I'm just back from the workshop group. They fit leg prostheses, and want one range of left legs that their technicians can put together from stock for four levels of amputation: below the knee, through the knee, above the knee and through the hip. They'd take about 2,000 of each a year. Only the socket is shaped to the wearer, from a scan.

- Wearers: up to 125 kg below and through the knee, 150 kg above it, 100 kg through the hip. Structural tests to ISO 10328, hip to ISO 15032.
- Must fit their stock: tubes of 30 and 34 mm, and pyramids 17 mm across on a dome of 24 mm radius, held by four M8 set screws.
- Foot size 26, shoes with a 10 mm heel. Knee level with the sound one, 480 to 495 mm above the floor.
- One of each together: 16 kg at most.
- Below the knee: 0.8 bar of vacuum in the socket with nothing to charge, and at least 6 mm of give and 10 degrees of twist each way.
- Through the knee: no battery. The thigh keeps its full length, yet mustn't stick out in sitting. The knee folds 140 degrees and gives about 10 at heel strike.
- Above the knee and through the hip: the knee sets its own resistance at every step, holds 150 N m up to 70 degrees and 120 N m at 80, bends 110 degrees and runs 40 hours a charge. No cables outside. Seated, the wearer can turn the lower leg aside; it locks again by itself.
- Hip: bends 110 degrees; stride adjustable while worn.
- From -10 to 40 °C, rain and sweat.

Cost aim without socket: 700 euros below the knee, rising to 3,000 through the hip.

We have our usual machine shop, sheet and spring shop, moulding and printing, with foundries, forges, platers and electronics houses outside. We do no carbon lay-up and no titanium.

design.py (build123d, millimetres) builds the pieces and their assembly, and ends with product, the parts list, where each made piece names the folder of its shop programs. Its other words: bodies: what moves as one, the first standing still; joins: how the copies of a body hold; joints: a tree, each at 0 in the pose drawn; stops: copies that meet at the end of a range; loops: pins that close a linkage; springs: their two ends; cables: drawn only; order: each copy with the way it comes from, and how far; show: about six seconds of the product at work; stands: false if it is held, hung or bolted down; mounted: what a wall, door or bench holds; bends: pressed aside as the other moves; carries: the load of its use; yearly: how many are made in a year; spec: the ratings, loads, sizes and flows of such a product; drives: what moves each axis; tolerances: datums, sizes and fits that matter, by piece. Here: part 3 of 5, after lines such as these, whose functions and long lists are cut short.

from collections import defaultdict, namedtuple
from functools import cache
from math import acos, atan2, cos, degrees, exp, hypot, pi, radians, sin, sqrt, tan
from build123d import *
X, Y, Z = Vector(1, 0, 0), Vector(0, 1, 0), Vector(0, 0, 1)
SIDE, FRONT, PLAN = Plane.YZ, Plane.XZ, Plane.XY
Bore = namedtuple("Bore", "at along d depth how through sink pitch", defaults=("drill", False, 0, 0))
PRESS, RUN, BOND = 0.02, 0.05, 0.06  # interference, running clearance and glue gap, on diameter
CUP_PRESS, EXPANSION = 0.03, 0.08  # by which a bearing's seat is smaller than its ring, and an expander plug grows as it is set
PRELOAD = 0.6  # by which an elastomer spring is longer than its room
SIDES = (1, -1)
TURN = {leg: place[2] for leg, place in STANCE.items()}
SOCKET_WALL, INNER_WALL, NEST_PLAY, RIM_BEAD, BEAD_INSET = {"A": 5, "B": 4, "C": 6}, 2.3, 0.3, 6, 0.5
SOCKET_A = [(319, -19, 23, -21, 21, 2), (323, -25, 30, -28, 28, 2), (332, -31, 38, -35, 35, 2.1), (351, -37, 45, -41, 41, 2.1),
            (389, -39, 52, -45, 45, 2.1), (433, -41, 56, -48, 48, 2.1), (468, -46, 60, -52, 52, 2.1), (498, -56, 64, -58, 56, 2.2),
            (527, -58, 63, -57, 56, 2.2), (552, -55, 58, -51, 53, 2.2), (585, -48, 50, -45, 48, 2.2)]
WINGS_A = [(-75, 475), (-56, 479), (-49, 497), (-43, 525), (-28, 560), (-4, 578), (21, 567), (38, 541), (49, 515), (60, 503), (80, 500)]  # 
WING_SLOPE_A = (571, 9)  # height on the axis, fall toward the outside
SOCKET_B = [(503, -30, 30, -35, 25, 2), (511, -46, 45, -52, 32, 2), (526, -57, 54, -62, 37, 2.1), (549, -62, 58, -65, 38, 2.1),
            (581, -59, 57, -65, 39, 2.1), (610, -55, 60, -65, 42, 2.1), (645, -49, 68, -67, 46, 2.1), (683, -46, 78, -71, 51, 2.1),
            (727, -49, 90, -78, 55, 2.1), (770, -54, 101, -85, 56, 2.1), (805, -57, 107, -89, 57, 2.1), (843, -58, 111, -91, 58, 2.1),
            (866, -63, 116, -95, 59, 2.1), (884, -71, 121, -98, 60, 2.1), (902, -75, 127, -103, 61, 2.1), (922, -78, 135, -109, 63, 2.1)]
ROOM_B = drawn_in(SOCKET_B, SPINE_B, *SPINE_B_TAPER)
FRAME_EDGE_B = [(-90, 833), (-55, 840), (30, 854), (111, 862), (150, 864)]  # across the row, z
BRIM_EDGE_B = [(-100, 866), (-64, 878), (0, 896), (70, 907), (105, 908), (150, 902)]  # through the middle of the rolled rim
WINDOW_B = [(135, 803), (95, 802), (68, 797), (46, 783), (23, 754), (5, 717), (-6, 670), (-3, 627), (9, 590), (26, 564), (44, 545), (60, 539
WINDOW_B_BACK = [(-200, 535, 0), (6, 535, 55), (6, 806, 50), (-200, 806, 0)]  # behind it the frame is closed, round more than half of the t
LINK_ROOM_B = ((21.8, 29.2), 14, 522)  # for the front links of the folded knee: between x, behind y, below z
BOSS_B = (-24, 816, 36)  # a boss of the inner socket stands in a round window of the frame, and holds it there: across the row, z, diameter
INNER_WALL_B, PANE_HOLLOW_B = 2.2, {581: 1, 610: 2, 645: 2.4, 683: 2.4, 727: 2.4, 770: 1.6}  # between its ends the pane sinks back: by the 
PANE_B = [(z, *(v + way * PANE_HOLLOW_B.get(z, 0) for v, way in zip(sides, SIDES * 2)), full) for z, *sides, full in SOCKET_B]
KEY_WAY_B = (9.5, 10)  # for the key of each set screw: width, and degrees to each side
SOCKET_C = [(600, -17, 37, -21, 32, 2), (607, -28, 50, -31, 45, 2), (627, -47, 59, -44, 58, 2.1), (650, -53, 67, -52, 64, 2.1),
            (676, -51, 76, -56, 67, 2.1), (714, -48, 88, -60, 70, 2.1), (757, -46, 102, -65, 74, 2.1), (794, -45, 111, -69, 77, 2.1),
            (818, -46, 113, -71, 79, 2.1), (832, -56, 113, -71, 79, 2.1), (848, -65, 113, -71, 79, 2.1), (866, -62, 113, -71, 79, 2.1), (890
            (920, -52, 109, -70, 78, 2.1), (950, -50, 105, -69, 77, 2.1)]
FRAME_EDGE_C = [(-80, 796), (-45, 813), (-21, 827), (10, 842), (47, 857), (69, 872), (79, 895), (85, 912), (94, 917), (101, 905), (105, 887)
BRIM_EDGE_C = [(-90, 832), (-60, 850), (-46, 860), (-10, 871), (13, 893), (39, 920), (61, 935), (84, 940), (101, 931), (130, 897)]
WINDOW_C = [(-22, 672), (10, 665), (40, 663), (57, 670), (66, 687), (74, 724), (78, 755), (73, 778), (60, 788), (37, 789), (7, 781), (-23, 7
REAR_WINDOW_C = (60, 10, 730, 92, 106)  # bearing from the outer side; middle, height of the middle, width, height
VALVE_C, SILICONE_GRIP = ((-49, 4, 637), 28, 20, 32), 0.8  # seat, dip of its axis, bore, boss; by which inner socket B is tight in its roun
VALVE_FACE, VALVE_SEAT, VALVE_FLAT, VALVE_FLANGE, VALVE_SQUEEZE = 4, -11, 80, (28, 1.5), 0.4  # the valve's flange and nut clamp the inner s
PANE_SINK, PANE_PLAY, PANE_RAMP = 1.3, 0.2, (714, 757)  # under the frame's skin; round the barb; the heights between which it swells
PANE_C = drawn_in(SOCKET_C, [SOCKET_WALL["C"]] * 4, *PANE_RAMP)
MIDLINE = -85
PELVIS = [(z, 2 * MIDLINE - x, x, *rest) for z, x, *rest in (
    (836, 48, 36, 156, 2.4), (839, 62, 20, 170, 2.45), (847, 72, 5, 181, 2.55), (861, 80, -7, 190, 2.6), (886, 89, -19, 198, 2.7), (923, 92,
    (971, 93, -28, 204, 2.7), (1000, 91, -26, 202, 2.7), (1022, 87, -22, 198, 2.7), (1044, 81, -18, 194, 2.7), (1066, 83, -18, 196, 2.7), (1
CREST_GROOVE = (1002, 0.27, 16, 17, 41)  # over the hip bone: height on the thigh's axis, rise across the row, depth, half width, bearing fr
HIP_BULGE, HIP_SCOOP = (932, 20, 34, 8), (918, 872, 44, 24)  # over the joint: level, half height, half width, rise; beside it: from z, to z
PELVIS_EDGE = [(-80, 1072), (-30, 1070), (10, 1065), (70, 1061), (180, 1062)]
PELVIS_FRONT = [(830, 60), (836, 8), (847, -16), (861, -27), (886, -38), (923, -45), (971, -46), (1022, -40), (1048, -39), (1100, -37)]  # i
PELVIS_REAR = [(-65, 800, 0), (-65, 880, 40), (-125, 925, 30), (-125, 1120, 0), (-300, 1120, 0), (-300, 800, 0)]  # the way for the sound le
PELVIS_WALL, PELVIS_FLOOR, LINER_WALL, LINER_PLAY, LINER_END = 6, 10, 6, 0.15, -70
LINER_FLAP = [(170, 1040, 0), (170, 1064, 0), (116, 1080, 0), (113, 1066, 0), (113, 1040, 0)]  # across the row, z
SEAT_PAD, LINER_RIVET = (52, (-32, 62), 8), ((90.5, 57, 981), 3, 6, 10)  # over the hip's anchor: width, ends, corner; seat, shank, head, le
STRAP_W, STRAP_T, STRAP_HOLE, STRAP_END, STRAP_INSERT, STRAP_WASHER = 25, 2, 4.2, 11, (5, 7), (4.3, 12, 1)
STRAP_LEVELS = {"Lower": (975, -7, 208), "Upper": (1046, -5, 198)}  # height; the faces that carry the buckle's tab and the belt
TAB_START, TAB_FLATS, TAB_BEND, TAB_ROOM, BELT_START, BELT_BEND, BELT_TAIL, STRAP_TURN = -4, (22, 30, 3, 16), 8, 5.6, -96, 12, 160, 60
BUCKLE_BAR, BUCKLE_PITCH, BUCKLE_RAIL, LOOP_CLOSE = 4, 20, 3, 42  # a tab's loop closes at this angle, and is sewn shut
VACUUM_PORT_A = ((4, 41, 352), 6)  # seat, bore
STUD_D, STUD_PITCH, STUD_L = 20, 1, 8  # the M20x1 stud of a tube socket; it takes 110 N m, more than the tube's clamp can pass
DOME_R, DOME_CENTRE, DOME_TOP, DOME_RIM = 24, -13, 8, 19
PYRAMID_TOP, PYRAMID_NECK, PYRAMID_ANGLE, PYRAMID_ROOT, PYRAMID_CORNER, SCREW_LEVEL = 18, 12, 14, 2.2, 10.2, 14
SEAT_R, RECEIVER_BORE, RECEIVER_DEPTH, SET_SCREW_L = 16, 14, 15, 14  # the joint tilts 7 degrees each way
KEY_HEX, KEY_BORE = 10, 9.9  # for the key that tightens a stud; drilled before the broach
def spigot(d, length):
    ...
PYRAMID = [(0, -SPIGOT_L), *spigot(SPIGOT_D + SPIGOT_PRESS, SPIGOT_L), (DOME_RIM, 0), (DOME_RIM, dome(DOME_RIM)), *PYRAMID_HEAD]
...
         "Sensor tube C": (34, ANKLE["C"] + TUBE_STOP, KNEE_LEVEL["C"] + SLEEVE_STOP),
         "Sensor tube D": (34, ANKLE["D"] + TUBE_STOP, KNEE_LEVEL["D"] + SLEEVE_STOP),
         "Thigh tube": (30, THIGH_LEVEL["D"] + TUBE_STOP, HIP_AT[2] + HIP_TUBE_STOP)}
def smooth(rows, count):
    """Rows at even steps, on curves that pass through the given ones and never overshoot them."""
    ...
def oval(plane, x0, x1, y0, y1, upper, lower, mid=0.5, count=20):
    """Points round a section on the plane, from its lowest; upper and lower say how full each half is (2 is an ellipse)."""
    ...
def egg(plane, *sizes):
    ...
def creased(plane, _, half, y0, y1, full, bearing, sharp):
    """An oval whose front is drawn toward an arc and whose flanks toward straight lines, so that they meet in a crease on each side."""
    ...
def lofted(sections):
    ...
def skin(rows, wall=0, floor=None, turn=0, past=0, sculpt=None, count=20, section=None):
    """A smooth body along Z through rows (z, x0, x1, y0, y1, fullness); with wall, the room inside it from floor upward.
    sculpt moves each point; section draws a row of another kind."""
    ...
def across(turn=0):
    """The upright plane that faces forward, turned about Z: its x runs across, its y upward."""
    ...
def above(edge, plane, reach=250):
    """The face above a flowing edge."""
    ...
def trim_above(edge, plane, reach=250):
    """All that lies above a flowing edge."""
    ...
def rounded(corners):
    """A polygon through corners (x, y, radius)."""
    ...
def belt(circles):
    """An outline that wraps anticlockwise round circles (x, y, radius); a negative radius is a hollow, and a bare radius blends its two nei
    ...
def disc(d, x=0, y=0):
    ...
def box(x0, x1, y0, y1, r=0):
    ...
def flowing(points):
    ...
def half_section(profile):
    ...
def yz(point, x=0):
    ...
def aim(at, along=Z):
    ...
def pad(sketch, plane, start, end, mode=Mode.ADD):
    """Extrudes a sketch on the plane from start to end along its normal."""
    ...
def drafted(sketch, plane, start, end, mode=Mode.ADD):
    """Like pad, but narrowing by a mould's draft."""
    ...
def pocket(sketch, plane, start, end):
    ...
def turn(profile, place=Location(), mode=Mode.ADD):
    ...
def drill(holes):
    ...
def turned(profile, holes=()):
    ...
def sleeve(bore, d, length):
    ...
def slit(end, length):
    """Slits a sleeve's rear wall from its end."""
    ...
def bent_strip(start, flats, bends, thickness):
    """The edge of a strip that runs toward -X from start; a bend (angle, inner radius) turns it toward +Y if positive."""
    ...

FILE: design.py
@cache
def make_foot_adapter(leg):
    with BuildPart() as adapter:
        turn(foot_adapter(ADAPTER_H[leg]))
        pyramid_faces(ADAPTER_H[leg])
        drill(foot_adapter_holes(ADAPTER_H[leg]))
    return adapter.part


# ======== Pyramids, adapters, tubes and clamps
def pyramid_faces(shoulder):
    """Cuts the four undercut faces of a pyramid."""
    foot, height = shoulder + DOME_TOP, PYRAMID_TOP - DOME_TOP + 1
    flank = rounded([(PYRAMID_NECK / 2, foot, PYRAMID_ROOT), (20, foot, 0), (20, foot + height, 0), (PYRAMID_NECK / 2 + height * tan(radians(PYRAMID_ANGLE)), foot + height, 0)])
    for angle in (0, 90, 180, 270):
        pocket(flank, across(angle), -20, 20)


@cache
def make_pyramid(swivels=False):
    with BuildPart() as pyramid:
        turn(SOCKET_PYRAMID if swivels else PYRAMID)
        pyramid_faces(0)
        drill(SOCKET_PYRAMID_HOLES if swivels else PYRAMID_HOLES)
    return pyramid.part


@cache
def make_tube_adapter():
    return turned(TUBE_ADAPTER, set_screw_holes())


@cache
def make_clamp_adapter():
    with BuildPart() as adapter:
        turn(CLAMP_ADAPTER)
        drill(set_screw_holes())
        slit(CLAMP_ADAPTER_L, SLIT_L)
    return adapter.part


@cache
def make_ankle_adapter_c():
    return turned(ANKLE_ADAPTER_C, set_screw_holes())


@cache
def make_ankle_adapter_d():
    return turned(ANKLE_ADAPTER_D, set_screw_holes())


@cache
def make_double_adapter():
    return turned(DOUBLE_ADAPTER, DOUBLE_HOLES)


@cache
def make_socket_receiver():
    return turned(SOCKET_RECEIVER, set_screw_holes())


@cache
def make_pump_socket():
    with BuildPart() as socket:
        turn(PUMP_SOCKET)
        hex_socket(KEY_HEX, SOCKET_STOP, SOCKET_STOP + STUD_L)
    return socket.part


@cache
def make_shin_socket():
    with BuildPart() as socket:
        turn(SHIN_SOCKET)
        hex_socket(KEY_HEX, SOCKET_STOP, SOCKET_STOP + STUD_L)
        slit(SHIN_SOCKET_L, SLIT_L)
    return socket.part


@cache
def make_band(band):
    r = band.d / 2
    root = sqrt((r + 2) ** 2 - (LUG_W / 2 + 2) ** 2)
    with BuildPart() as ring:
        pad(disc(band.d), PLAN, 0, band.height)
        pad(box(-LUG_W / 2, LUG_W / 2, 0, r + LUG_END, 2), PLAN, 0, band.height)
        fillet([e for e in ring.edges().filter_by(Axis.Z) if abs(abs(e.center().X) - LUG_W / 2) < 0.01 and e.center().Y < root + 1], 2.6)
        pocket(disc(band.bore), PLAN, 0, band.height)
        pocket(box(-SLIT / 2, SLIT / 2, 0, r + LUG_END), PLAN, 0, band.height)
        drill(band_holes(band))
    return ring.part


@cache
def make_tube(name):
    d, low, high = TUBES[name]
    return sleeve(d - 2 * TUBE_WALL, d, high - low)


def anchor_plate(play=0):
    half = ANCHOR_PLATE[0] / 2 + play
    return box(-half, half, -half, half, ANCHOR_PLATE[1] + play)


@cache
def make_socket_anchor():
    with BuildPart() as anchor:
        pad(disc(ANCHOR_D), PLAN, 0, ANCHOR_H)
        pad(anchor_plate(), PLAN, ANCHOR_H - ANCHOR_PLATE[2], ANCHOR_H)
        drill(ANCHOR_HOLES)
    return anchor.part


# ======== Sockets
def anchor_seat(y, level):
    place = Plane(origin=(0, y, level))
    pocket(disc(ANCHOR_D + 0.3), place, -1, ANCHOR_H + 1)
    pocket(anchor_plate(0.2), place, ANCHOR_H - ANCHOR_PLATE[2], ANCHOR_H + 4)


def seen(leg, point):
    """A point or direction given square to the row of legs, in the leg's own frame."""
    return Vector(*point).rotate(Axis.Z, TURN[leg])


@cache
def make_socket_a():
    foot = SOCKET_A[0][0]
    with BuildPart() as socket:
        add(skin(SOCKET_A, turn=TURN["A"]))
        add(skin(SOCKET_A, SOCKET_WALL["A"], foot + ANCHOR_H, TURN["A"], 2), mode=Mode.SUBTRACT)
        add(trim_above(WINGS_A, SIDE), mode=Mode.SUBTRACT)
        pocket(box(-120, 120, -120, 120), Plane(origin=(0, 0, WING_SLOPE_A[0]), z_dir=Z.rotate(Axis.Y, WING_SLOPE_A[1])), 0, 40)
        anchor_seat(0, foot)
        port = Plane(origin=seen("A", VACUUM_PORT_A[0]), z_dir=seen("A", Y))
        pad(disc(14), port, -3, 3)
        pocket(disc(VACUUM_PORT_A[1] + 0.2), port, -12, 4)
    return socket.part


def boss_prism(d):
    return Solid.extrude(across(TURN["B"]).from_local_coords(disc(d, *BOSS_B[:2])), across(TURN["B"]).z_dir * 150)


def window_b(play=0):
    middle = sum((Vector(*p) for p in WINDOW_B), Vector()) / len(WINDOW_B)
    edge = [Vector(*p) + (middle - Vector(*p)).normalized() * play for p in WINDOW_B]
    with BuildPart() as window:
        with BuildSketch(FRONT):
            with BuildLine():
                Spline(*edge)
                Polyline(edge[-1], (edge[0].X, edge[-1].Y), edge[0])
            make_face()
        extrude(amount=200, both=True)
        pad(rounded([(depth - play, z, r) for depth, z, r in WINDOW_B_BACK]), across(TURN["B"] + 90), -200, 200, Mode.INTERSECT)
    return window.part


@cache
def make_frame_b():
    with BuildPart() as frame:
        add(skin(SOCKET_B, turn=TURN["B"]))
        add(skin(ROOM_B, SOCKET_WALL["B"], ANCHOR_B + ANCHOR_H, TURN["B"], 2), mode=Mode.SUBTRACT)
        add(trim_above(FRAME_EDGE_B, across(TURN["B"])), mode=Mode.SUBTRACT)
        add(window_b(), mode=Mode.SUBTRACT)
        add(boss_prism(BOSS_B[2]), mode=Mode.SUBTRACT)
        anchor_seat(0, ANCHOR_B)
        pocket(disc(43), PLAN, SOCKET_B[0][0] - 1, ANCHOR_B)
        for s in SIDES:
            pocket(box(*sorted(s * x for x in LINK_ROOM_B[0]), LINK_ROOM_B[1], 60), PLAN, SOCKET_B[0][0] - 1, LINK_ROOM_B[2])
        for tip, out in SET_SCREWS:
            way, r = Plane(origin=tip + Z * (ANCHOR_B - RECEIVER_L), x_dir=Z.cross(out), z_dir=out), KEY_WAY_B[0] / 2
            ends = [(run, r + (run + _tip) * tan(radians(KEY_WAY_B[1]))) for run in (10, 60)]
            loft([way.offset(run).from_local_coords(box(-half, half, -r, r, r)) for run, half in ends], ruled=True, mode=Mode.SUBTRACT)
    return frame.part

@cache
def inner_socket_bodies(leg):
    """An inner socket's outside, the room in it, and its rolled rim."""
    rows, floor, edge, thick = {"B": (ROOM_B, ANCHOR_B + ANCHOR_H, BRIM_EDGE_B, INNER_WALL_B), "C": (SOCKET_C, SOCKET_C[0][0] + ANCHOR_H, BRIM_EDGE_C, INNER_WALL)}[leg]
    wall, waste = SOCKET_WALL[leg] + NEST_PLAY, trim_above(edge, across(TURN[leg]))
    rim = skin(rows, wall + BEAD_INSET, floor, TURN[leg]).cut(waste).faces().sort_by(Axis.Z)[-1].outer_wire()
    path = Edge.make_spline([rim.position_at(k / 48) for k in range(48)], periodic=True)
    rings = [oval(Plane(origin=path @ t, x_dir=Z.cross(path % t), z_dir=path % t), *[-RIM_BEAD / 2, RIM_BEAD / 2] * 2, 2, 2, count=10) for t in (k % 96 / 96 for k in range(97))]
    bead = Solid(Shell([face for half in (rings[:49], rings[48:]) for face in lofted(half).faces().filter_by(GeomType.BSPLINE)])).fix()
    outside, room = skin(rows, wall, floor, TURN[leg]).cut(waste), skin(rows, wall + thick, floor + thick, TURN[leg], 2)
    if leg == "B":
        pane = window_b(PANE_PLAY) & skin(PANE_B, PANE_SINK, turn=TURN[leg])
        return outside + pane + (boss_prism(BOSS_B[2] + SILICONE_GRIP) & skin(SOCKET_B, turn=TURN[leg])), room, bead
    for window in windows_c(PANE_PLAY):
        outside += window & skin(PANE_C, PANE_SINK, turn=TURN[leg])
    return outside - valve_flat() - valve_hole(VALVE_C[2]), room - valve_flat(INNER_WALL), bead


def windows_c(play=0):
    """The front and the rear window, as prisms through the wall."""
    bearing, x, z, width, height = REAR_WINDOW_C
    middle = sum((Vector(*p) for p in WINDOW_C), Vector()) / len(WINDOW_C)
    front = flowing([Vector(*p) + (middle - Vector(*p)).normalized() * play for p in WINDOW_C])
    rear = box(x - width / 2 + play, x + width / 2 - play, z - height / 2 + play, z + height / 2 - play, 32 - play)
    return [Solid.extrude(plane.offset(start).from_local_coords(outline), plane.z_dir * (end - start))
            for outline, plane, start, end in ((front, FRONT, -5, 150), (rear, across(bearing - 90), -150, -20))]


def valve_hole(d):
    return Solid.make_cylinder(d / 2, 25, VALVE_PLANE.offset(-20))


def valve_flat(inset=0):
    return Solid.make_cylinder(VALVE_FLAT / 2, 25, VALVE_PLANE.offset(VALVE_SEAT - inset))


@cache
def make_inner_socket(leg):
    outside, room, bead = inner_socket_bodies(leg)
    with BuildPart() as inner:
        add(outside)
        add(room, mode=Mode.SUBTRACT)
        add(bead)
    return inner.part


VALVE_PLANE = Plane(origin=seen("C", VALVE_C[0]), z_dir=seen("C", (-cos(radians(VALVE_C[1])), 0, -sin(radians(VALVE_C[1])))))


@cache
def make_frame_c():
    rows, foot = SOCKET_C, SOCKET_C[0][0]
    with BuildPart() as frame:
        add(skin(rows, turn=TURN["C"]))
        pad(disc(VALVE_C[3]), VALVE_PLANE, VALVE_SEAT + 1, VALVE_FACE)
        add(skin(rows, SOCKET_WALL["C"], foot + ANCHOR_H, TURN["C"], 2) - valve_flat(), mode=Mode.SUBTRACT)
        add(trim_above(FRAME_EDGE_C, across(TURN["C"])), mode=Mode.SUBTRACT)
        for window in windows_c():
            add(window, mode=Mode.SUBTRACT)
        add(valve_hole(VALVE_C[2] + 0.3), mode=Mode.SUBTRACT)
        anchor_seat(PYLON_Y["C"], foot)
    return frame.part


def hip_recess(grow=0, wider=0):
    """The hollow in which the hip works, with the 45 degree face that carries it; grown, the wall round it."""
    half, back = HIP_ROOM[0] + wider, HIP_AT[1] + HIP_ROOM[1] + grow
    level, arch = (Vector(HIP_AT) + MOUNT_AT + MOUNT_NORMAL * grow).dot(Y + Z), HIP_AT[2] + HIP_ARCH
    end = Vector(HIP_AT) + MOUNT.from_local_coords((0, HIP_PLATE[1][0] - 0.3, 0))
    front = [(-120, level + 120, 0)] if grow else [(end.Y, end.Z, 0), (end.Y - end.Z + arch, arch, 12), (-120, arch, 0)]
    side = rounded([(-120, 760, 0), (back, 760, 0), (back, level - back, 20 + grow), *front])
    recess = Solid.extrude(SIDE.offset(-half).from_local_coords(side), X * 2 * half)
    return recess.fillet(8 + wider, [e for e in recess.edges() if abs(abs(e.center().X) - half) < 0.01 and e.center().Y > -119 and e.center().Z > 761])


def hip_plate_outline(play=0):
    width, (front, rear), _ = HIP_PLATE
    return box(-width / 2 - play, width / 2 + play, front - play, rear + play, HIP_PLATE_R + play)


def sculpt_pelvis(p):
    """Presses the groove over the hip bone in, raises the bulge over the joint, and rounds the shell back beside it."""
    (level, rise, depth, half, bearing), (middle, tall, wide, proud), (top, bottom, reach, deep) = CREST_GROOVE, HIP_BULGE, HIP_SCOOP
    along, inward, (_, x0, x1, y0, y1, _) = X.rotate(Axis.Z, bearing), Y.rotate(Axis.Z, bearing), PELVIS[6]
    out = Vector((p.X - MIDLINE) / (x1 - x0), (p.Y - (y0 + y1) / 2) / (y1 - y0)).normalized()
    groove = depth * max(-out.dot(inward), 0) * exp(-(((p.Z - level - rise * p.dot(along)) / half) ** 2))
    under = sin(pi / 2 * min(max((top - p.Z) / (top - bottom), 0), 1.6)) ** 2
    hip_ = deep * under * exp(-((p.X / reach) ** 2)) - proud * exp(-((p.X / wide) ** 2) - ((p.Z - middle) / tall) ** 2)
    return p + inward * groove + Y * hip_ * min(max(-2.5 * out.Y, 0), 1)


def pelvis(wall=0, floor=0, past=0):
    return skin(PELVIS, wall, floor and PELVIS[0][0] + floor, past=past, sculpt=sculpt_pelvis, count=56)


def pelvis_front():
    """All that lies inward of the socket's front edge."""
    return trim_above([(z, -x) for z, x in PELVIS_FRONT], Plane(origin=(0, 0, 0), x_dir=Z, z_dir=across(TURN["D"]).z_dir), 400)


def strap_bed(x0, x1, level, grow=0):
    half = STRAP_W / 2 + 1 + grow
    return box(x0 - grow, x1 + grow, level - half, level + half, 3 + grow)


def strap_screws():
    """Where the screw of each tab and each belt meets the socket, and its way out."""
    return [(Vector(start - STRAP_END, y, z), Y) for z, *faces in STRAP_LEVELS.values() for start, y in zip((TAB_START, BELT_START), faces)]


RIVET_PLANE = Plane(origin=LINER_RIVET[0], z_dir=X.rotate(Axis.Z, -6))


@cache
def make_pelvic_socket():
    mount = Plane(origin=Vector(HIP_AT) + MOUNT_AT, x_dir=X, z_dir=MOUNT_NORMAL)
    with BuildPart() as socket:
        add(pelvis())
        for level, _, rear in STRAP_LEVELS.values():
            pad(strap_bed(BELT_START - 2 * STRAP_END - 2, BELT_START, level), FRONT, -rear, 10 - rear)
        add(hip_recess(), mode=Mode.SUBTRACT)
        room = pelvis(PELVIS_WALL, PELVIS_FLOOR, 2).cut(hip_recess(MOUNT_WALL, HIP_ROOM_WALL))
        for level, front, _ in STRAP_LEVELS.values():
            room -= Solid.extrude(FRONT.offset(-front).from_local_coords(strap_bed(TAB_START - 2 * STRAP_END, TAB_START, level)), Y * -20)
        add(room, mode=Mode.SUBTRACT)
        add(trim_above(PELVIS_EDGE, across(TURN["D"]), 400), mode=Mode.SUBTRACT)
        add(pelvis_front(), mode=Mode.SUBTRACT)
        pocket(rounded(PELVIS_REAR), FRONT, -250, 50)
        drill([Bore(at, -out, *STRAP_INSERT, "flat") for at, out in strap_screws()])
        pocket(disc(LINER_RIVET[1]), RIVET_PLANE, -20, 1)
        pocket(disc(LINER_RIVET[2] + 1), RIVET_PLANE, 0, 5)
        for y in MOUNT_SCREWS:
            pocket(disc(HIP_POST[0] + 0.6, 0, y), mount, -1, MOUNT_WALL + 1)
        pocket(hip_plate_outline(0.3), mount, -9, HIP_PLATE[2])
        pocket(hip_plate_outline(0.3), mount, MOUNT_WALL - HIP_PLATE[2], MOUNT_WALL + 1)
    return socket.part


@cache
def liner_bodies():
    """The liner's outside, the room in it, and what is trimmed off it. A hood covers the screw of each buckle's tab."""
    outside, room = pelvis(PELVIS_WALL + LINER_PLAY, PELVIS_FLOOR, 2), pelvis(PELVIS_WALL + LINER_WALL, PELVIS_FLOOR + LINER_WALL, 4)
    far = across(TURN["D"])
    top = trim_above([(x, z - 1) for x, z in PELVIS_EDGE], far, 400).cut(Solid.extrude(far.offset(-250).from_local_coords(rounded(LINER_FLAP)), far.z_dir * 145))
    trims = [top, pelvis_front().moved(Location(far.x_dir * 3)), Solid.make_box(300, 400, 400, Plane(origin=(LINER_END - 300, -100, 800))),
             Solid.extrude(FRONT.offset(-120).from_local_coords(box(-100, PELVIS_REAR[0][0] + 3, 800, 890)), Y * -200), hip_recess(MOUNT_WALL + 0.3, HIP_ROOM_WALL + 0.3),
             Solid.make_cylinder(LINER_RIVET[1] / 2, 20, RIVET_PLANE.offset(-20))]
    for level, front, _ in STRAP_LEVELS.values():
        room -= Solid.extrude(FRONT.offset(-front - TAB_ROOM - 4).from_local_coords(strap_bed(-80, 60, level, 4.5)), Y * -40)
        trims += [Solid.extrude(FRONT.offset(-front - depth).from_local_coords(strap_bed(-80, x, level, grow)), Y * -50)
                  for x, depth, grow in ((TAB_START, TAB_ROOM, 0.3), (TAB_START - TAB_FLATS[0] - 3, 20, 5))]
    return outside, room, trims


@cache
def make_pelvic_liner():  # closed-cell foam
    outside, room, trims = liner_bodies()
    with BuildPart() as liner:
        add(outside)
        for waste in (room, *trims):
            add(waste, mode=Mode.SUBTRACT)
    return liner.part


@cache
def make_seat_pad():
    width, ends, corner = SEAT_PAD
    with BuildPart() as seat_pad:
        pad(box(-width / 2, width / 2, *ends, corner), PLAN, 0, LINER_WALL)
    return seat_pad.part


@cache
def make_hip_plate():
    with BuildPart() as plate:
        pad(hip_plate_outline(), PLAN, 0, HIP_PLATE[2])
        drill(HIP_PLATE_HOLES)
    return plate.part


@cache
def make_hip_anchor():
    with BuildPart() as anchor:
        pad(hip_plate_outline(), PLAN, 0, HIP_PLATE[2])
        for y in MOUNT_SCREWS:
            pad(disc(HIP_POST[0], 0, y), PLAN, -HIP_POST[1], 0)
        drill(HIP_ANCHOR_HOLES)
    return anchor.part


@cache
def make_mount_sleeve():
    bore, d, length = MOUNT_SLEEVE
    return sleeve(bore, d - RUN, length)


STRAP_WAY = Vector(-1, 0).rotate(Axis.Z, -STRAP_TURN)  # from the front edge toward the rear one
STRAP_LOOP = BUCKLE_BAR / 2 + 0.1


def buckle_plane(name):
    """On the bar that carries the tab; its x points at the belt's bar, and its y away from the wearer."""
    level, front, _ = STRAP_LEVELS[name]
    inward, reach = STRAP_WAY.rotate(Axis.Z, -90), TAB_BEND + STRAP_T
    bar = Vector(TAB_START - TAB_FLATS[0], front + reach, level) - inward * (TAB_BEND - STRAP_LOOP) + STRAP_WAY * TAB_FLATS[1]
    return Plane(origin=bar, x_dir=STRAP_WAY, z_dir=Z)


def strap_run(name=None):
    """Flats and bends of a buckle's tab, or of the belt of that name: round its bar, and a tail that is folded once."""
    if not name:
        return TAB_FLATS, [(STRAP_TURN, TAB_BEND), (180 + LOOP_CLOSE, STRAP_LOOP), (-LOOP_CLOSE, STRAP_LOOP)]
    touch = buckle_plane(name).from_local_coords((BUCKLE_PITCH, -STRAP_LOOP - STRAP_T, 0))
    straight, lead = (STRAP_LEVELS[name][2] - touch.Y) / STRAP_WAY.Y, BELT_BEND / tan(radians(STRAP_TURN / 2))
    flats = (BELT_START - (touch + STRAP_WAY * straight).X - lead, straight - lead, BELT_TAIL, BELT_TAIL)
    return flats, [(STRAP_TURN - 180, BELT_BEND), (180, STRAP_LOOP), (-180, STRAP_LOOP)]


@cache
def make_strap(name=None):
    with BuildPart() as strap:
        pad(bent_strip((0, 0), *strap_run(name), STRAP_T), PLAN, -STRAP_W / 2, STRAP_W / 2)
        pocket(disc(STRAP_HOLE, -STRAP_END), FRONT, -STRAP_T, 0)
    return strap.part


# ======== Pump
def buffer_outline(squeeze=0):
    r, ends = (BUFFER_W + squeeze) / 2, [X.rotate(Axis.Z, s * BUFFER_SPAN) * STUD_CIRCLE for s in (-1, 1)]
    return belt([(ends[0].X, ends[0].Y, r), (0, 0, STUD_CIRCLE + r), (ends[1].X, ends[1].Y, r), (0, 0, r - STUD_CIRCLE)])


@cache
def make_pump_base():
    with BuildPart() as base:
        turn(PUMP_BASE)
        drill(PUMP_BASE_HOLES)
        for bearing in STUD_BEARINGS:
            pocket(buffer_outline().rotate(Axis.Z, bearing), PLAN, PUMP_BASE_TOP - BUFFER_L, PUMP_BASE_TOP)
    return base.part


@cache
def make_pump_housing():
    return turned(PUMP_HOUSING, [*PUMP_HOUSING_HOLES, PUMP_VENT])


@cache
def make_pump_ring():
    return turned(PUMP_RING)


@cache
def make_pump_shaft():
    return turned(PUMP_SHAFT, PUMP_SHAFT_HOLES)


@cache
def make_pump_rod():
    return sleeve(0, PUMP_ROD_D, PUMP_ROD_TOP - ADJUSTER_TOP + PRELOAD)


@cache
def make_twist_buffer():
    with BuildPart() as buffer:
        pad(buffer_outline(BUFFER_SQUEEZE), PLAN, 0, BUFFER_L)
        drill(BUFFER_HOLES)
    return buffer.part


# ======== Pins and parts of the dampers
PIN_L = {"Long pin": 2 * (FRONT_LINK_X[1] - PIN_SHORT), "Middle pin": 2 * (REAR_LINK_X[1] - PIN_SHORT), "Short pin": 2 * (LEVER_X - PIN_SHORT),
         "Hip pin": 2 * (HIP_EAR_X - PIN_SHORT), "Stub pin": REAR_LINK_X[1] - PIN_SHORT - STUB_DRAW - ROCKER_X[0]}
STUB_SHOULDER = REAR_LINK_X[0] - ROCKER_X[0]
ROD_L = {"B": round(DAMPER_ROD_L, 2), **{leg: round(length - EYE_SHANK - UNIT_PISTON - PISTON_H, 2) for leg, length in UNIT_L.items()}}


@cache
def make_pin(name):
    return turned(pin(PIN_L[name]))


@cache
def make_stub_pin():
    return turned(stub_pin(PIN_L["Stub pin"], STUB_SHOULDER))


@cache
def make_rod(leg, bore):
    return turned(rod(ROD_L[leg], ROD_D[bore]))


@cache
def make_rod_eye():
    with BuildPart() as eye:
        pad(belt([(0, 0, EYE_R), (-3.6, 1 - EYE_SHANK, 1), (3.6, 1 - EYE_SHANK, 1)]), SIDE, -EYE_T / 2, EYE_T / 2)
        drill(ROD_EYE_HOLES)
    return eye.part


@cache
def make_piston(bore):
    return turned(piston(bore))


@cache
def make_accumulator_piston():
    return turned(STORE_CUP)


@cache
def make_gland(bore):
    return turned(gland(bore), spanner_holes(bore))


@cache
def make_spring(spec, fitted):
    wire, outside = spec[:2]
    return sleeve(outside - 2 * wire, outside, fitted)


@cache
def make_bumper():
    with BuildPart() as bumper:
        pad(box(-BUMPER[0] / 2, BUMPER[0] / 2, -BUMPER[1] / 2, BUMPER[1] / 2, 0.5), PLAN, 0, BUMPER[2])
    return bumper.part


# ======== Knee B
@cache
def make_linkage_head():
    with BuildPart() as head:
        add(skin(HEAD_B_BOWL))
        pad(box(*HEAD_B_BACK), SIDE, -BOSS_X - 2, BOSS_X + 2)
        pad(belt(HEAD_B), SIDE, -FRONT_LINK_X[1], FRONT_LINK_X[1], Mode.INTERSECT)
        for s in SIDES:
            pocket(rounded(WING), SIDE, *sorted((s * BOSS_X, s * 40)))
            pocket(rounded(HEAD_B_WAIST), SIDE, *sorted((s * ROCKER_X[1], s * 40)))
        for y, top in HEAD_B_SLOT:
            pocket(box(-EYE_SLOT / 2, EYE_SLOT / 2, -40, top, 2.6), FRONT, -50, -y)
        pocket(box(-CLIP_ROOM[0], CLIP_ROOM[0], -40, CLIP_ROOM[1], 2.6), FRONT, -50, -HEAD_B_SLOT[1][0])
        drill(HEAD_B_HOLES)
    return head.part


@cache
def make_front_link(side):
    with BuildPart() as link:
        pad(belt(FRONT_LINK), SIDE, *sorted(side * x for x in FRONT_LINK_X))
        drill(front_link_holes(side))
    return link.part


@cache
def make_rear_link():
    with BuildPart() as link:
        middle = -REAR_LINK_L / 2
        pad(belt([(0, 0, REAR_LINK_R[0]), REAR_LINK_FLANK, (0, -REAR_LINK_L, REAR_LINK_R[1]), REAR_LINK_FLANK]), SIDE, *REAR_LINK_X)
        length, width, depth = REAR_LINK_RECESS
        pocket(box(-width / 2, width / 2, middle - length / 2, middle + length / 2, width / 2), SIDE, REAR_LINK_X[1] - depth, REAR_LINK_X[1])
        drill(REAR_LINK_HOLES)
    return link.part


@cache
def make_trunnion():
    return turned(TRUNNION)


@cache
def rocker_casting(stock=0):
    with BuildPart() as rocker:
        pad(belt(ROCKER), SIDE, -ROCKER_X[1] - stock, ROCKER_X[1] + stock)
        pocket(box(-ROCKER_X[0], ROCKER_X[0], -60, 60), ROCKER_BRIDGE, 0, 60)
        pocket(box(-ROCKER_X[0], ROCKER_X[0], -40, 60), PLAN, BRIDGE_TOP, -50)
    return rocker.part


@cache
def make_rocker():
    with BuildPart() as rocker:
        add(rocker_casting())
        drill(ROCKER_HOLES)
    return rocker.part


@cache
def lower_body_outside():
    front, rear, end = TAIL_B
    r = (rear - front) / 2
    with BuildPart() as body:
        add(skin(BODY_B))
        pad(belt(BODY_B_CHEEK), SIDE, -30, 30)
        pad(box(-BOSS_X, BOSS_X, -60, 60), PLAN, end, 0, Mode.INTERSECT)
        turn([(0, end), (r - 2, end), (r, end + 2, 2), (r, KNEE_B_FLOOR + 1), (0, KNEE_B_FLOOR + 1)], Pos(0, BLOCK_B_Y, 0))
    return body.part


@cache
def make_lower_body():
    half = REAR_LINK_X[0]
    with BuildPart() as body:
        add(lower_body_outside())
        pocket(box(-half, half, BODY_B_SLOT, 60, 2.6), PLAN, KNEE_B_FLOOR, -80)
        for s in SIDES:
            pocket(box(*sorted((s * (ROCKER_X[0] - 1), s * half)), -40, 60), PLAN, ROCKER_REST, -80)
        drill(BODY_B_HOLES)
    return body.part


@cache
def make_stance_block():
    return sleeve(0, BLOCK_B_D - 1, BLOCK_B_TOP - BLOCK_B_FOOT + PRELOAD)


@cache
def damper_casting(stock=0):
    with BuildPart() as cylinder:
        pad(disc(2 * DAMPER_HALF), PLAN, -10, DAMPER_TOP + stock)
        pad(belt(DAMPER_COLUMN), PLAN, 0, PORTS_B[1])
        pad(box(-8.5, 8.5, RESERVOIR_Y, 0), PLAN, PORTS_B[1], DAMPER_TOP - 1)
        pad(belt([(RESERVOIR_Y - 1.5, PORTS_B[0] - 1, NEEDLE_BOSS_D / 2), (RESERVOIR_Y - 1.5, 0, NEEDLE_BOSS_D / 2)]), SIDE, 0, DAMPER_WIDE)
        pad(belt(DAMPER_SIDE), SIDE, -20, 20, Mode.INTERSECT)
        add(skin(DAMPER_HOOD))
    return cylinder.part


@cache
def make_damper_cylinder():
    with BuildPart() as cylinder:
        add(damper_casting())
        drill(DAMPER_HOLES + DAMPER_PORT_HOLES)
    return cylinder.part


@cache
def make_needle():
    width, depth = NEEDLE_SLOT
    with BuildPart() as needle:
        turn(NEEDLE)
        pocket(box(-5, 5, -width / 2, width / 2), PLAN, NEEDLE_END - depth, NEEDLE_END)
    return needle.part


@cache
def collar_moulding():
    with BuildPart() as collar:
        drafted(belt(COLLAR), PLAN, 0, COLLAR_H)
        fillet(collar.edges().group_by(Axis.Z)[-1], 2)
        drafted(belt([(x, y, r - COLLAR_WALL) for x, y, r in COLLAR]), PLAN, 0, COLLAR_H - 3, Mode.SUBTRACT)
        pocket(disc(2 * SLEEVE_R + 0.2), PLAN, 0, COLLAR_H)
    return collar.part


@cache
def make_collar():
    with BuildPart() as collar:
        add(collar_moulding())
        drill(COLLAR_HOLES)
    return collar.part

# ======== Knees C and D
FRAME_SECTION = {"C": creased, "D": egg}


def cap_edge(drop=0):
    """All that lies above the lower edge of C's cap, which falls to each side by the casting's draft."""
    middle = above([(y, z - drop) for y, z in CAP_EDGE], SIDE)
    left, right = (Solid.extrude(middle, (X * s - Z * tan(radians(CAST_DRAFT))) * 60) for s in SIDES)
    return left.fuse(right)


def cap_seat():
    half, front, rear, full = CAP_SEAT
    return Solid.extrude(flowing(oval(PLAN.offset(-90), -half, half, front, rear, full, full)), Z * 120)


def axle_cap_outline(side):
    return belt(AXLE_CAP) if side > 0 else disc(2 * AXLE_CAP[0][2])


def screw_seats(screws):
    return [h for at, out in screws for h in (Bore(at, out, TAPPING[2], 4, "flat"), Bore(at, -out, TAPPING[1], 3, "flat"))]


@cache
def frame_outside(leg):
    with BuildPart() as outside:
        add(skin(FRAME[leg], section=FRAME_SECTION[leg]))
        if leg == "C":
            add(cap_edge().cut(cap_seat()), mode=Mode.SUBTRACT)
        else:
            for s in SIDES:
                extrude(SIDE.offset(s * AXLE_CAP_X[0]).from_local_coords(axle_cap_outline(s)), amount=7, dir=-X * s, taper=-CAST_DRAFT)
                turn([(0, 20), (9.5, 20), (PIVOT_SPOT / 2, PIVOT_X[1]), (0, PIVOT_X[1])], aim(yz(LOWER_PIVOT[leg]), X * s))
    return outside.part


@cache
def frame_room(leg):
    """The cored hollow, round the bosses, the posts and the ledge."""
    (front, rear, bottom), (at, out) = LEDGE, CAP_SCREW[leg]
    top = LEDGE_FLATS[0][1] + LEDGE_STOCK
    with BuildPart() as room:
        add(skin(FRAME_ROOM[leg], FRAME_WALL, FRAME_FLOOR, past=2, section=FRAME_SECTION[leg]))
        pocket(rounded([(-50, bottom, 0), (rear, bottom, 0), (rear, top, 0), (front + LEDGE_STOCK, top, 0), (front + LEDGE_STOCK, 30, 0), (-50, 30, 0)]), SIDE, -50, 50)
        for s in SIDES:
            pocket(disc(AXLE_BOSS), SIDE, *sorted((s * (INSERT_X[0] + BOSS_GAP), s * 50)))
            pocket(disc(PIVOT_BOSS, *LOWER_PIVOT[leg]), SIDE, *sorted((s * (PIVOT_X[0] + BOSS_GAP), s * 50)))
        for head, _ in COVER_SCREWS:
            pocket(disc(POST_D + 3, head.X, head.Y), PLAN, FRAME_TOP - 12, FRAME_TOP + 3)
        for head, _ in BOARD_HEADS:
            pocket(disc(POST_D, head.X, head.Z), FRONT, -BOARD_Y, 50)
        pocket(disc(POST_D), Plane(origin=at, z_dir=out), -TAPPING[3] - 2.5, 10)
    return room.part


@cache
def make_knee_frame(leg):
    with BuildPart() as frame:
        add(frame_outside(leg))
        add(frame_room(leg), mode=Mode.SUBTRACT)
        pocket(rounded(FRAME_BACK[leg]), SIDE, -50, 50)
        for half, floor in LEDGE_FLATS:
            pocket(box(-half, half, LEDGE[0], LEDGE[1] + 3, 2.1), PLAN, floor, FRAME_TOP + 1)
        drill(frame_seats(leg) + frame_pilots(leg))
        pocket(box(WIRE_Y - WIRE_D / 2, 0, -WIRE_D / 2, WIRE_D / 2, WIRE_D / 2), SIDE, INSERT_X[1], 50)
        if leg == "C":
            pocket(box(-LUG_WINDOW, LUG_WINDOW, SLEEVE_ENDS[0] - 9, SLEEVE_COLLAR[0], 4.2), FRONT, -40, 0)
    return frame.part


@cache
def knee_cap_room():
    at, out = CAP_SCREW["C"]
    with BuildPart() as room:
        add(skin(FRAME["C"], CAP_WALL, past=2, section=creased))
        for s in SIDES:
            turn(CAP_HOLLOW, aim((0, 0, 0), X * s))
        pocket(disc(POST_D + 1), Plane(origin=at, z_dir=out), CAP_SEAT[0] + at.X, 0)
    return room.part


@cache
def make_knee_cap():
    with BuildPart() as cap:
        add(skin(FRAME["C"], section=creased))
        for s in SIDES:
            turn(CAP_BOSS, aim((0, 0, 0), X * s))
        add(cap_edge(-CAP_PLAY), mode=Mode.INTERSECT)
        add(knee_cap_room(), mode=Mode.SUBTRACT)
        pocket(rounded(FRAME_BACK["C"]), SIDE, -50, 50)
        drill(screw_seats([CAP_SCREW["C"]]))
    return cap.part


@cache
def make_board_hood():
    """It lies on the board's rim and is sealed to it; the plugs fill its gates."""
    half, top, wall, (x, y) = BOARD[0] / 2, BOARD[1][1], HOOD_WALL, BOARD_SCREWS[-1]
    with BuildPart() as hood:
        drafted(box(-half, half, HOOD_FOOT, top, BOARD_CORNER), PLAN, 0, HOOD_ROOM + wall)
        drafted(box(wall - half, half - wall, HOOD_FOOT + wall, top - wall, BOARD_CORNER - wall), PLAN, 0, HOOD_ROOM, Mode.SUBTRACT)
        for side, start, end in HOOD_GATES:
            drafted(box(*sorted((side * (half - 2 * wall), side * (half + wall))), start, end), PLAN, 0, HOOD_ROOM, Mode.SUBTRACT)
        pad(disc(TAPPING[2] + 2 * wall, x, y), PLAN, 0, HOOD_ROOM)
        pocket(disc(TAPPING[2], x, y), PLAN, 0, HOOD_ROOM + wall)
    return hood.part


@cache
def make_top_cover():
    with BuildPart() as cover:
        pad(flowing(oval(PLAN, *FRAME["D"][-1][1:])), PLAN, FRAME_TOP, FRAME_TOP + COVER_T)
        fillet(cover.edges().group_by(Axis.Z)[-1], 2)
        for room in (box(-HEAD_X - 0.7, HEAD_X + 0.7, -24.1, 60, 2), box(-50, 50, 2, 60)):
            drafted(room, PLAN, FRAME_TOP + COVER_T + 1, FRAME_TOP - 1, Mode.SUBTRACT)
        drafted(disc(JACK_D + 0.4, 0, JACK_Y), PLAN, FRAME_TOP + COVER_T, FRAME_TOP, Mode.SUBTRACT)
        for head, _ in COVER_SCREWS:
            for d, floor in ((TAPPING[2], head.Z), (TAPPING[1], FRAME_TOP)):
                drafted(disc(d + 0.1, head.X, head.Y), PLAN, FRAME_TOP + COVER_T, floor, Mode.SUBTRACT)
    return cover.part


@cache
def make_charging_cover():
    with BuildPart() as plug:
        turn([(0, -3), (1.2, -3), (1.4, -2.5), (1.4, 0), (3.8, 0), (3.8, 1), (3, 2), (0, 2)])
        pad(box(0, 11, -2, 2, 1.5), PLAN, 0, 1.5)
    return plug.part


@cache
def make_axle_cap(side):
    with BuildPart() as cap:
        pad(axle_cap_outline(side), SIDE, *AXLE_CAP_X)
        fillet(cap.edges().group_by(Axis.X)[-1], 1.5)
        pad(disc(INSERT_FLANGE - 0.3), SIDE, AXLE_CAP_X[0] - 1.2, AXLE_CAP_X[0])
        if side > 0:
            pocket(box(WIRE_Y - WIRE_D / 2, 7, -4, 4, 3), SIDE, AXLE_X, AXLE_CAP_X[0])
            drill(screw_seats([CAP_SCREW["D"]]))
    return cap.part


@cache
def make_knee_head(leg):
    with BuildPart() as head:
        pad(belt(KNEE_HEAD[leg]), SIDE, -HEAD_X, HEAD_X)
        for s in SIDES:
            pocket(rounded(LEVER_RELIEF[leg]), SIDE, *sorted((s * LEVER_X, s * HEAD_X)))
            pocket(disc(HUB_WASHER[1] + 1), SIDE, *sorted((s * HUB_X, s * HEAD_X)))
        for y, top in LEVER_SLOT[leg]:
            pocket(box(-EYE_SLOT / 2, EYE_SLOT / 2, -40, top, 2.6), FRONT, -50, -y)
        drill(KNEE_HEAD_HOLES[leg])
    return head.part


@cache
def make_axle():
    return turned(AXLE)


@cache
def make_cell_retainer():
    return turned(CELL_RETAINER)


@cache
def make_axle_insert():
    return turned(AXLE_INSERT)


@cache
def make_pivot_insert():
    return turned(PIVOT_INSERT)


@cache
def make_frame_sleeve(collar):
    with BuildPart() as piece:
        turn(frame_sleeve(collar))
        slit(SLEEVE_ENDS[0], BAND_34.height - 1)
    return piece.part


@cache
def make_cylinder():
    with BuildPart() as cylinder:
        pad(disc(2 * UNIT_R), PLAN, *UNIT_ENDS)
        pad(belt(UNIT_PLAN), PLAN, LOBE_FOOT, LOBE_TOP)
        pad(belt(GALLERY_PLAN), PLAN, LOBE_TOP, GALLERY_TOP)
        drill(UNIT_HOLES + UNIT_PORT_HOLES)
    return cylinder.part


@cache
def make_cylinder_foot():
    with BuildPart() as foot:
        turn(UNIT_FOOT)
        pocket(box(-20, 20, -20, UNIT_FOOT_FLANGE).cut(belt([(0, 0, 8), (11.5, 7.5, -3.5), (21, UNIT_FOOT_FLANGE, 0), (0, 20, 0), (-21, UNIT_FOOT_FLANGE, 0), (-11.5, 7.5, -3.5)])), SIDE, -20, 20)
        for s in SIDES:
            pocket(box(-20, 20, -20, UNIT_FOOT_FLANGE), SIDE, *sorted((s * UNIT_EYE_X, s * 20)))
        drill(UNIT_FOOT_HOLES + UNIT_FOOT_PORTS)
    return foot.part


@cache
def make_spool(flexion):
    r, (shaft, _, flat) = STOP_PIN[0] / 2, MOTOR_SHAFT
    with BuildPart() as piece:
        turn(spool(flexion))
        drill(spool_holes(flexion))
        pocket(box(-r, SPOOL_D, -SPOOL_D, r, 1.1), PLAN, SPOOL_NOTCH, SPOOL_ENDS[1])
        pocket(box(-SPOOL_D, SPOOL_D, -shaft / 2 - PRESS, shaft / 2 - flat + PRESS), PLAN, SPOOL_ENDS[0], SPOOL_SLOT)
    return piece.part


@cache
def make_board():
    with BuildPart() as board:
        pad(box(-BOARD[0] / 2, BOARD[0] / 2, *BOARD[1], BOARD_CORNER), PLAN, 0, BOARD[2])
        drill([Bore((*p, 0), Z, BOARD_HOLE, BOARD[2], through=True) for p in BOARD_SCREWS])
    return board.part


# ======== Rotator
@cache
def make_rotator_base():
    return turned(ROTATOR_BASE, ROTATOR_HOLES)


@cache
def make_turntable():
    with BuildPart() as table:
        turn(TURNTABLE)
        pyramid_faces(TABLE_SEAT)
        drill([NOTCH])
    return table.part


@cache
def make_ring_nut():
    return turned(RING_NUT, RING_NUT_HOLES)


@cache
def make_button():
    return turned(BUTTON)


@cache
def rotator_cover_moulding(side):
    """The front (-1) or rear (1) half."""
    with BuildPart() as cover:
        turn(ROTATOR_COVER)
        if side < 0:
            with BuildPart():
                pad(belt(ROTATOR_NOSE), PLAN, 0, ROTATOR_TOP)
                drafted(box(-40, 40, ROTATOR_COVER[2][1] - 1, ROTATOR_COVER[3][1]), FRONT, 0, 40, Mode.INTERSECT)
            holes = [(BUTTON_FLANGE + 0.9, 0, BUTTON_LEVEL, NOSE_ROOT, BUTTON_STOP), (BUTTON_HEAD + 1, 0, BUTTON_LEVEL, NOSE_ROOT, BUTTON_NOSE),
                     *(hole for p in COVER_BOLTS for hole in ((3.7, p.X, p.Z, NOSE_ROOT, -p.Y), (6.4, p.X, p.Z, BUTTON_NOSE, -p.Y)))]
            for d, x, z, start, end in holes:
                drafted(disc(d, x, z), FRONT, start, end, Mode.SUBTRACT)
            for s in SIDES:
                for x0, x1, z0, z1, end in NOSE_POCKETS:
                    drafted(box(*sorted((s * x0, s * x1)), z0, z1, 0.8), FRONT, NOSE_ROOT, end, Mode.SUBTRACT)
        turn(ROTATOR_ROOM, mode=Mode.SUBTRACT)
        drafted(box(-40, 40, ROTATOR_COVER[0][1], ROTATOR_TOP), FRONT, -0.1 * side, -40 * side, Mode.INTERSECT)
    return cover.part


@cache
def make_rotator_cover(side):
    with BuildPart() as cover:
        add(rotator_cover_moulding(side))
        drill(ROTATOR_COVER_HOLES[side])
    return cover.part


# ======== Hip
def mirrored(half):
    """A rounded outline from its right half, which starts on the axis."""
    return rounded([*half, *((-x, y, r) for x, y, r in half[:0:-1])])


@cache
def upper_link_casting(stock=0):
    with BuildPart() as link:
        pad(belt(UPPER_LINK), SIDE, -UPPER_X, UPPER_X)
        pad(belt(UPPER_LUG), SIDE, -BALL_LUG_X, BALL_LUG_X)
        pad(disc(UPPER_HUB_D - 0.4, *HIP_P), SIDE, -UPPER_HUB_X - stock, UPPER_HUB_X + stock)
        if stock:
            extrude(link.faces().sort_by(Axis(MOUNT_AT, MOUNT_NORMAL))[-1], amount=stock)
        for point, d in ((HIP_P, BUSH_SEAT), (HIP_Q, BALL_JOINT[1])):
            pocket(disc(d - CORED, *point), SIDE, -30, 30)
    return link.part


@cache
def make_hip_upper_link():
    with BuildPart() as link:
        add(upper_link_casting())
        drill(UPPER_LINK_HOLES + UPPER_MOUNT_HOLES)
    return link.part


@cache
def front_frame_casting():
    with BuildPart() as frame:
        pad(mirrored(U_OUTSIDE), FRONT, -20, 20)
        pocket(mirrored(U_INSIDE), FRONT, -20, 20)
        pad(belt(U_SIDE), SIDE, -30, 30, Mode.INTERSECT)
    return frame.part


@cache
def make_hip_front_frame():
    with BuildPart() as frame:
        add(front_frame_casting())
        drill(U_FRAME_HOLES)
    return frame.part


@cache
def rear_link_casting(stock=0):
    cheek = HIP_CHEEK_X[0] - stock
    with BuildPart() as link:
        pad(belt(HIP_REAR_LINK), SIDE, -30, 30)
        pad(rounded(WISHBONE), FRONT, -60, 60, Mode.INTERSECT)
        pad(belt(HIP_HUB), SKEW, -80, 80, Mode.INTERSECT)
        pocket(box(-cheek, cheek, stock, 80, FORK_ROOT), FORK_PLANE, -60, 60)
    return link.part


@cache
def make_hip_rear_link():
    with BuildPart() as link:
        add(rear_link_casting())
        for s in SIDES:
            pocket(belt([(0, 0, HIP_EAR_R + 0.7), (-40, 6, 0), (-40, -30, 0), (40, -30, 0), (40, -18, 0)]), SKEW, *sorted((s * HIP_HUB_X, s * 60)))
        pocket(box(*FINGER_FORK, -20, 10.5, 3.2), Plane(origin=SKEW.origin, x_dir=SKEW_AXIS, z_dir=-SKEW.x_dir), FINGER_FORK_FLOOR, 30)
        pocket(box(-30, SLOT_END - HIP_S[0], -SLOT_W / 2, SLOT_W / 2), SKEW, -HIP_HUB_X, HIP_HUB_X)
        drill(HIP_REAR_HOLES)
    return link.part


@cache
def hip_body_outside():
    sections = [oval(Plane(origin=Z * z, x_dir=HIP_OUT, z_dir=Z), -half, half, front, rear, *full, (widest - front) / (rear - front))
                for z, half, front, rear, widest, *full in smooth(HIP_BODY, 12)]
    with BuildPart() as body:
        add(lofted(sections))
        with BuildPart(mode=Mode.ADD):
            extrude(body.faces().sort_by(Axis.Z)[-1], amount=40, dir=Z)
            pad(belt(HIP_EARS), SKEW, -80, 80, Mode.INTERSECT)
        pad(belt(HIP_FIN), SIDE, -FIN_X, FIN_X)
        pad(disc(HIP_BAND.bore), PLAN, HIP_END, HIP_BODY[0][0])
    return body.part


@cache
def make_hip_body():
    gap = HIP_HUB_X + BUSH[4]
    with BuildPart() as body:
        add(hip_body_outside())
        pocket(box(-HIP_S[0] - 8, 60, HUB_ROOM_FLOOR, 40), SKEW, -gap, gap)
        drill([*HIP_SPOT_FACES, HIP_STORE_SPOT, *HIP_BODY_HOLES, *HIP_PORT_HOLES])
        slit(HIP_END, SLIT_L)
    return body.part


@cache
def make_hip_liner():
    return turned(HIP_LINER, HIP_LINER_HOLES)


@cache
def make_hip_cup():
    return turned(HIP_CUP, HIP_CUP_HOLES)


@cache
def make_hip_rod():
    return turned(HIP_ROD, HIP_ROD_HOLES)


@cache
def make_hip_tail_rod():
    return turned(HIP_TAIL_ROD)


@cache
def make_rod_pin():
    return turned(FINGER_PIN)


@cache
def make_ball_spacer(end):
    return sleeve(*BALL_SPACER[end])


# ======== Bought parts
def hex_socket(flats, top, depth):
    pocket(rounded([(flats / sqrt(3) * cos(k * pi / 3), flats / sqrt(3) * sin(k * pi / 3), 0) for k in range(6)]), PLAN, top - depth, top)

@cache
def make_screw(standard, d, length):
    r, tip = d / 2, min(0.12 * d, 0.6)
    head, top, flats = {"ISO4026": ([(r, 0)], 0, d / 2),
                        "ISO4762": ([(r, 0), (0.85 * d, 0), (0.85 * d, 0.9 * d), (0.77 * d, d)], d, 0.8 * d),
                        "ISO7380": ([(r, 0), (0.95 * d, 0), (0.95 * d, 0.08 * d), (0.38 * d, 0.55 * d, 1.1 * d)], 0.55 * d, 0.6 * d),
                        "ISO10642": ([(r, -0.62 * d), (1.12 * d, 0)], 0, 0.6 * d),
                        "TAPPING": ([(r, 0), (0.95 * d, 0), (0.95 * d, 0.48 * d), (0.64 * d, 0.83 * d)], 0.83 * d, 0.6 * d)}[standard]
    with BuildPart() as screw:
        turn([(0, -length), (r - tip, -length), (r, tip - length), *head, (0, top)])
        hex_socket(flats, top, 0.4 * d)
    return screw.part


@cache
def make_ring(bore, d, length):
    return sleeve(bore, d, length)


@cache
def make_polymer_bush(bore, d, length):
    return sleeve(bore, d + POLYMER_PRESS, length)


@cache
def make_dowel(d, length):  # ISO 8734
    r = d / 2
    return turned([(0, 0), (r - 0.3, 0), (r, 0.3), (r, length - 0.3), (r - 0.3, length), (0, length)])


@cache
def make_clip(groove, d, thick):  # DIN 6799
    with BuildPart() as clip:
        pad(disc(d), PLAN, 0, thick)
        pocket(disc(groove), PLAN, 0, thick)
        pocket(box(-d, 0, -0.41 * groove, 0.41 * groove), PLAN, 0, thick)
    return clip.part


@cache
def make_insert():  # heat-set, M4
    return turned([(2, -6), (2.5, -6), (2.5, 0), (2, 0)])


@cache
def make_o_ring(bore, cord):
    with BuildPart() as ring:
        Torus((bore + cord) / 2, cord / 2)
    return ring.part


@cache
def make_flanged_bush(length):
    _, d, _, flange, thick = BUSH
    r = (d + CUP_PRESS) / 2
    return turned([(BUSH_BORE / 2, thick - length), (r, thick - length), (r, 0), (flange / 2, 0), (flange / 2, thick - END_PLAY), (BUSH_BORE / 2, thick - END_PLAY)])


@cache
def make_ball_joint(ball):
    bore, d, ball_w, ring_w, sphere = BALL_JOINT
    bore += RUN
    r, half = (sphere / 2, ball_w / 2) if ball else (sphere / 2 + 0.02, ring_w / 2)
    edge = sqrt(r**2 - half**2)
    return turned([(bore / 2, -half), (edge, -half), (edge, half, r), (bore / 2, half)] if ball else [(edge, half), (edge, -half, -r), (d / 2, -half), (d / 2, half)])


@cache
def make_air_valve():
    return turned([(0.75, -3.3), (2.5, -3.3), (2.5, 0), (3.5, 0), (3.5, 5), (1.5, 5), (1.5, 7), (2, 7), (1.4, 10), (0.75, 10)])


@cache
def make_fill_valve():
    r = FILL_THREAD.d / 2
    with BuildPart() as valve:
        turn([(0, FILL_THREAD.end), (r, FILL_THREAD.end), (r, 0), (4, 0), (4, 2.5), (3.5, 3), (0, 3)])
        hex_socket(3, 3, 1.5)
    return valve.part


@cache
def make_socket_fitting():
    return turned([(0.75, -6), (3, -6), (3, 0), (5, 0), (5, 3), (1.5, 3), (1.5, 5), (2, 5), (1.4, 8), (0.75, 8)])


@cache
def make_suction_valve():
    r, (flange, thick), seat = VALVE_C[2] / 2, VALVE_FLANGE, VALVE_SEAT - INNER_WALL + VALVE_SQUEEZE - VALVE_FACE
    return turned([(0, seat - thick), (flange / 2 - 1, seat - thick), (flange / 2, seat - 0.5), (flange / 2, seat), (r, seat), (r, 3), (6, 3), (6, 5), (5, 6), (0, 6)])


@cache
def make_valve_nut():
    r = VALVE_C[2] / 2
    return turned([(r, 0), (14, 0), (14, 2), (13, 3), (r, 3)])


@cache
def make_cell():
    r, length = CELL[0] / 2, CELL[1]
    return turned([(0, 0), (r - 1, 0), (r, 1), (r, length - 1), (r - 1, length), (0, length)])


@cache
def make_buckle():
    """A ladder lock: the belt's pull presses its tail under the lip."""
    half, reach = STRAP_W / 2 + 0.5, STRAP_LOOP + STRAP_T
    with BuildPart() as buckle:
        for s in SIDES:
            pad(box(-4, BUCKLE_PITCH + 12, -4, reach + 3, 3), PLAN, *sorted((s * half, s * (half + BUCKLE_RAIL))))
        for x in (0, BUCKLE_PITCH):
            pad(disc(BUCKLE_BAR, x), PLAN, -half, half)
        pad(box(BUCKLE_PITCH + 5, BUCKLE_PITCH + 9, reach, reach + 3, 1), PLAN, -half, half)
    return buckle.part


@cache
def make_liner_rivet():
    _, d, head, length = LINER_RIVET
    return turned([(0, -length), *spigot(d + EXPANSION, length), (head / 2, 0), (head / 2, 0.4), (0, 1.4, head)])


@cache
def make_valve_motor():
    return turned([(0, -MOTOR_L), (MOTOR_D / 2, -MOTOR_L), (MOTOR_D / 2, 0), (4, 0), (4, MOTOR_NOSE), (1.02, MOTOR_NOSE), (1.02, -4), (0, -4)])


@cache
def make_motor_shaft():
    d, length, flat = MOTOR_SHAFT
    with BuildPart() as shaft:
        pad(disc(d), PLAN, 0, length)
        pocket(box(-d, d, d / 2 - flat, d), PLAN, length - 3.5, length)
    return shaft.part


@cache
def make_angle_magnet():
    thick, x0, x1, start, end = MAGNET
    with BuildPart() as magnet:
        revolve(PLAN.from_local_coords(box(x0, x1, HUB_R, HUB_R + thick)).rotate(Axis.X, start), Axis.X, end - start)
    return magnet.part


@cache
def make_strain_gauge():
    r = 17 - TUBE_WALL
    with BuildPart() as gauge:
        revolve(half_section([(r - 1, 0), (r, 0), (r, 20), (r - 1, 20)]).rotate(Axis.Z, -120), Axis.Z, 60)
    return gauge.part


# ======== Assembly: each copy's place, body and fastening, in the order in which the legs are built
# On a thread, "glue" is threadlocker or sealant, which a key undoes
# The knees' cylinders are full of hydraulic oil, which is no piece; it goes in under vacuum, through the fill valve or before the last needle
SHINS = "feet and shins"
PLACES, BODIES, JOINS = defaultdict(list), defaultdict(list, {SHINS: []}), []
JOINTS, LOOPS, STOPS, SPRINGS, BENDS, CABLES, DRIVES = [], [], [], [], [], [], []
FOLDED_IN = {"in_place": "opened", "from": [0, 0, 1], "travel": 60}  # a soft lining is folded, put in and let spring open


class Bench:
    """A sub-assembly with a frame of its own."""

    def __init__(self, name, frame, body):
        self.name, self.frame, self.body, self.steps = name, frame, body, []

    def at(self, *point):
        return [round(v, 3) for v in (self.frame * Pos(Vector(*point))).position]

    def way(self, *direction):
        return [round(v, 6) for v in ((self.frame * Pos(Vector(*direction))).position - self.frame.position).normalized()]

    def move(self, *shift):
        return [round(v * Vector(*shift).length, 3) for v in self.way(*shift)]

    def put(self, piece, place=Location(), come=Z, travel=30, body=None, step=None, **holds):
        """Places a copy. holds name its joins (press=copy); step replaces its straight way in; come=None puts it in with the copy before."""
        PLACES[piece].append(self.frame * place)
        name = f"{piece}-{len(PLACES[piece])}"
        BODIES[body or self.body].append(name)
        JOINS.extend([name, other, how] for how, others in holds.items() for other in (others if isinstance(others, list) else [others]))
        if come is None:
            self.steps[-1]["put"].append(name)
        else:
            self.steps.append({"put": [name], **(step or {"from": self.way(come), "travel": travel} if self.steps else {})})
        return name

    def screw(self, piece, at, out, travel=20, body=None, **holds):
        return self.put(piece, aim(at, out), out, travel, body, **holds)

    def fit(self, other, come=Z, travel=40, **step):
        self.steps += [{"group": other.name, "steps": other.steps}, {"put": ["@" + other.name], **(step or {"from": self.way(come), "travel": travel} if self.steps else {})}]

    def aside(self, name, place=Location(), body=None):
        return Bench(name, self.frame * place, body or self.body)

    def joint(self, name, kind, on, moves, at, axis, **more):
        JOINTS.append({"name": name, "type": kind, "on": on, "moves": moves, "at": self.at(at), "axis": self.way(axis), **more})

    def spring(self, copy, start, end):
        SPRINGS.append({"copy": copy, "from": [start[0], self.at(start[1])], "to": [end[0], self.at(end[1])]})

    def cable(self, d, finish, *points):
        CABLES.append({"d": d, "finish": finish, "through": [[body, self.at(p), self.way(way)] for body, p, way in points]})


def level(z, y=0, down=False):
    return Pos(0, y, z) * Rot(0, 180 if down else 0, 0)


def toward(start, end):
    """A place at start whose Z points at end."""
    return Location(Plane(origin=yz(start), x_dir=X, z_dir=yz(end) - yz(start)))


def set_screws(bench, receiver, body=None):
    """They set the leg's alignment, and take 15 N m and threadlocker once it has been fitted to its wearer."""
    names = []
    for tip, out in SET_SCREWS:
        place = receiver * aim(tip + out * SET_SCREW_L, out)
        names.append(bench.put("Set screw", place, Plane(place).z_dir, 12, body))
    return names


def clamp(bench, piece, band, place, around, come, body=None):
    """Slides a band on a slit sleeve; gives what draws it shut, with 6 N m a screw, once the tube is in."""
    bench.put(piece, place, come, band.height + 25, body, clamp=around)
    heads = [place * aim(hole.at, X) for hole in band_holes(band)[::2]]
    return lambda on, shift=Location(): [on.put("Clamp screw", shift * head, Plane(shift * head).z_dir, 18, body) for head in heads]


def bushes(bench, holes, host, piece="Flanged bush"):
    for hole in holes:
        if hole.d == BUSH_SEAT:
            bench.put(piece, aim(hole.at, -hole.along), -hole.along, 10, press=host)
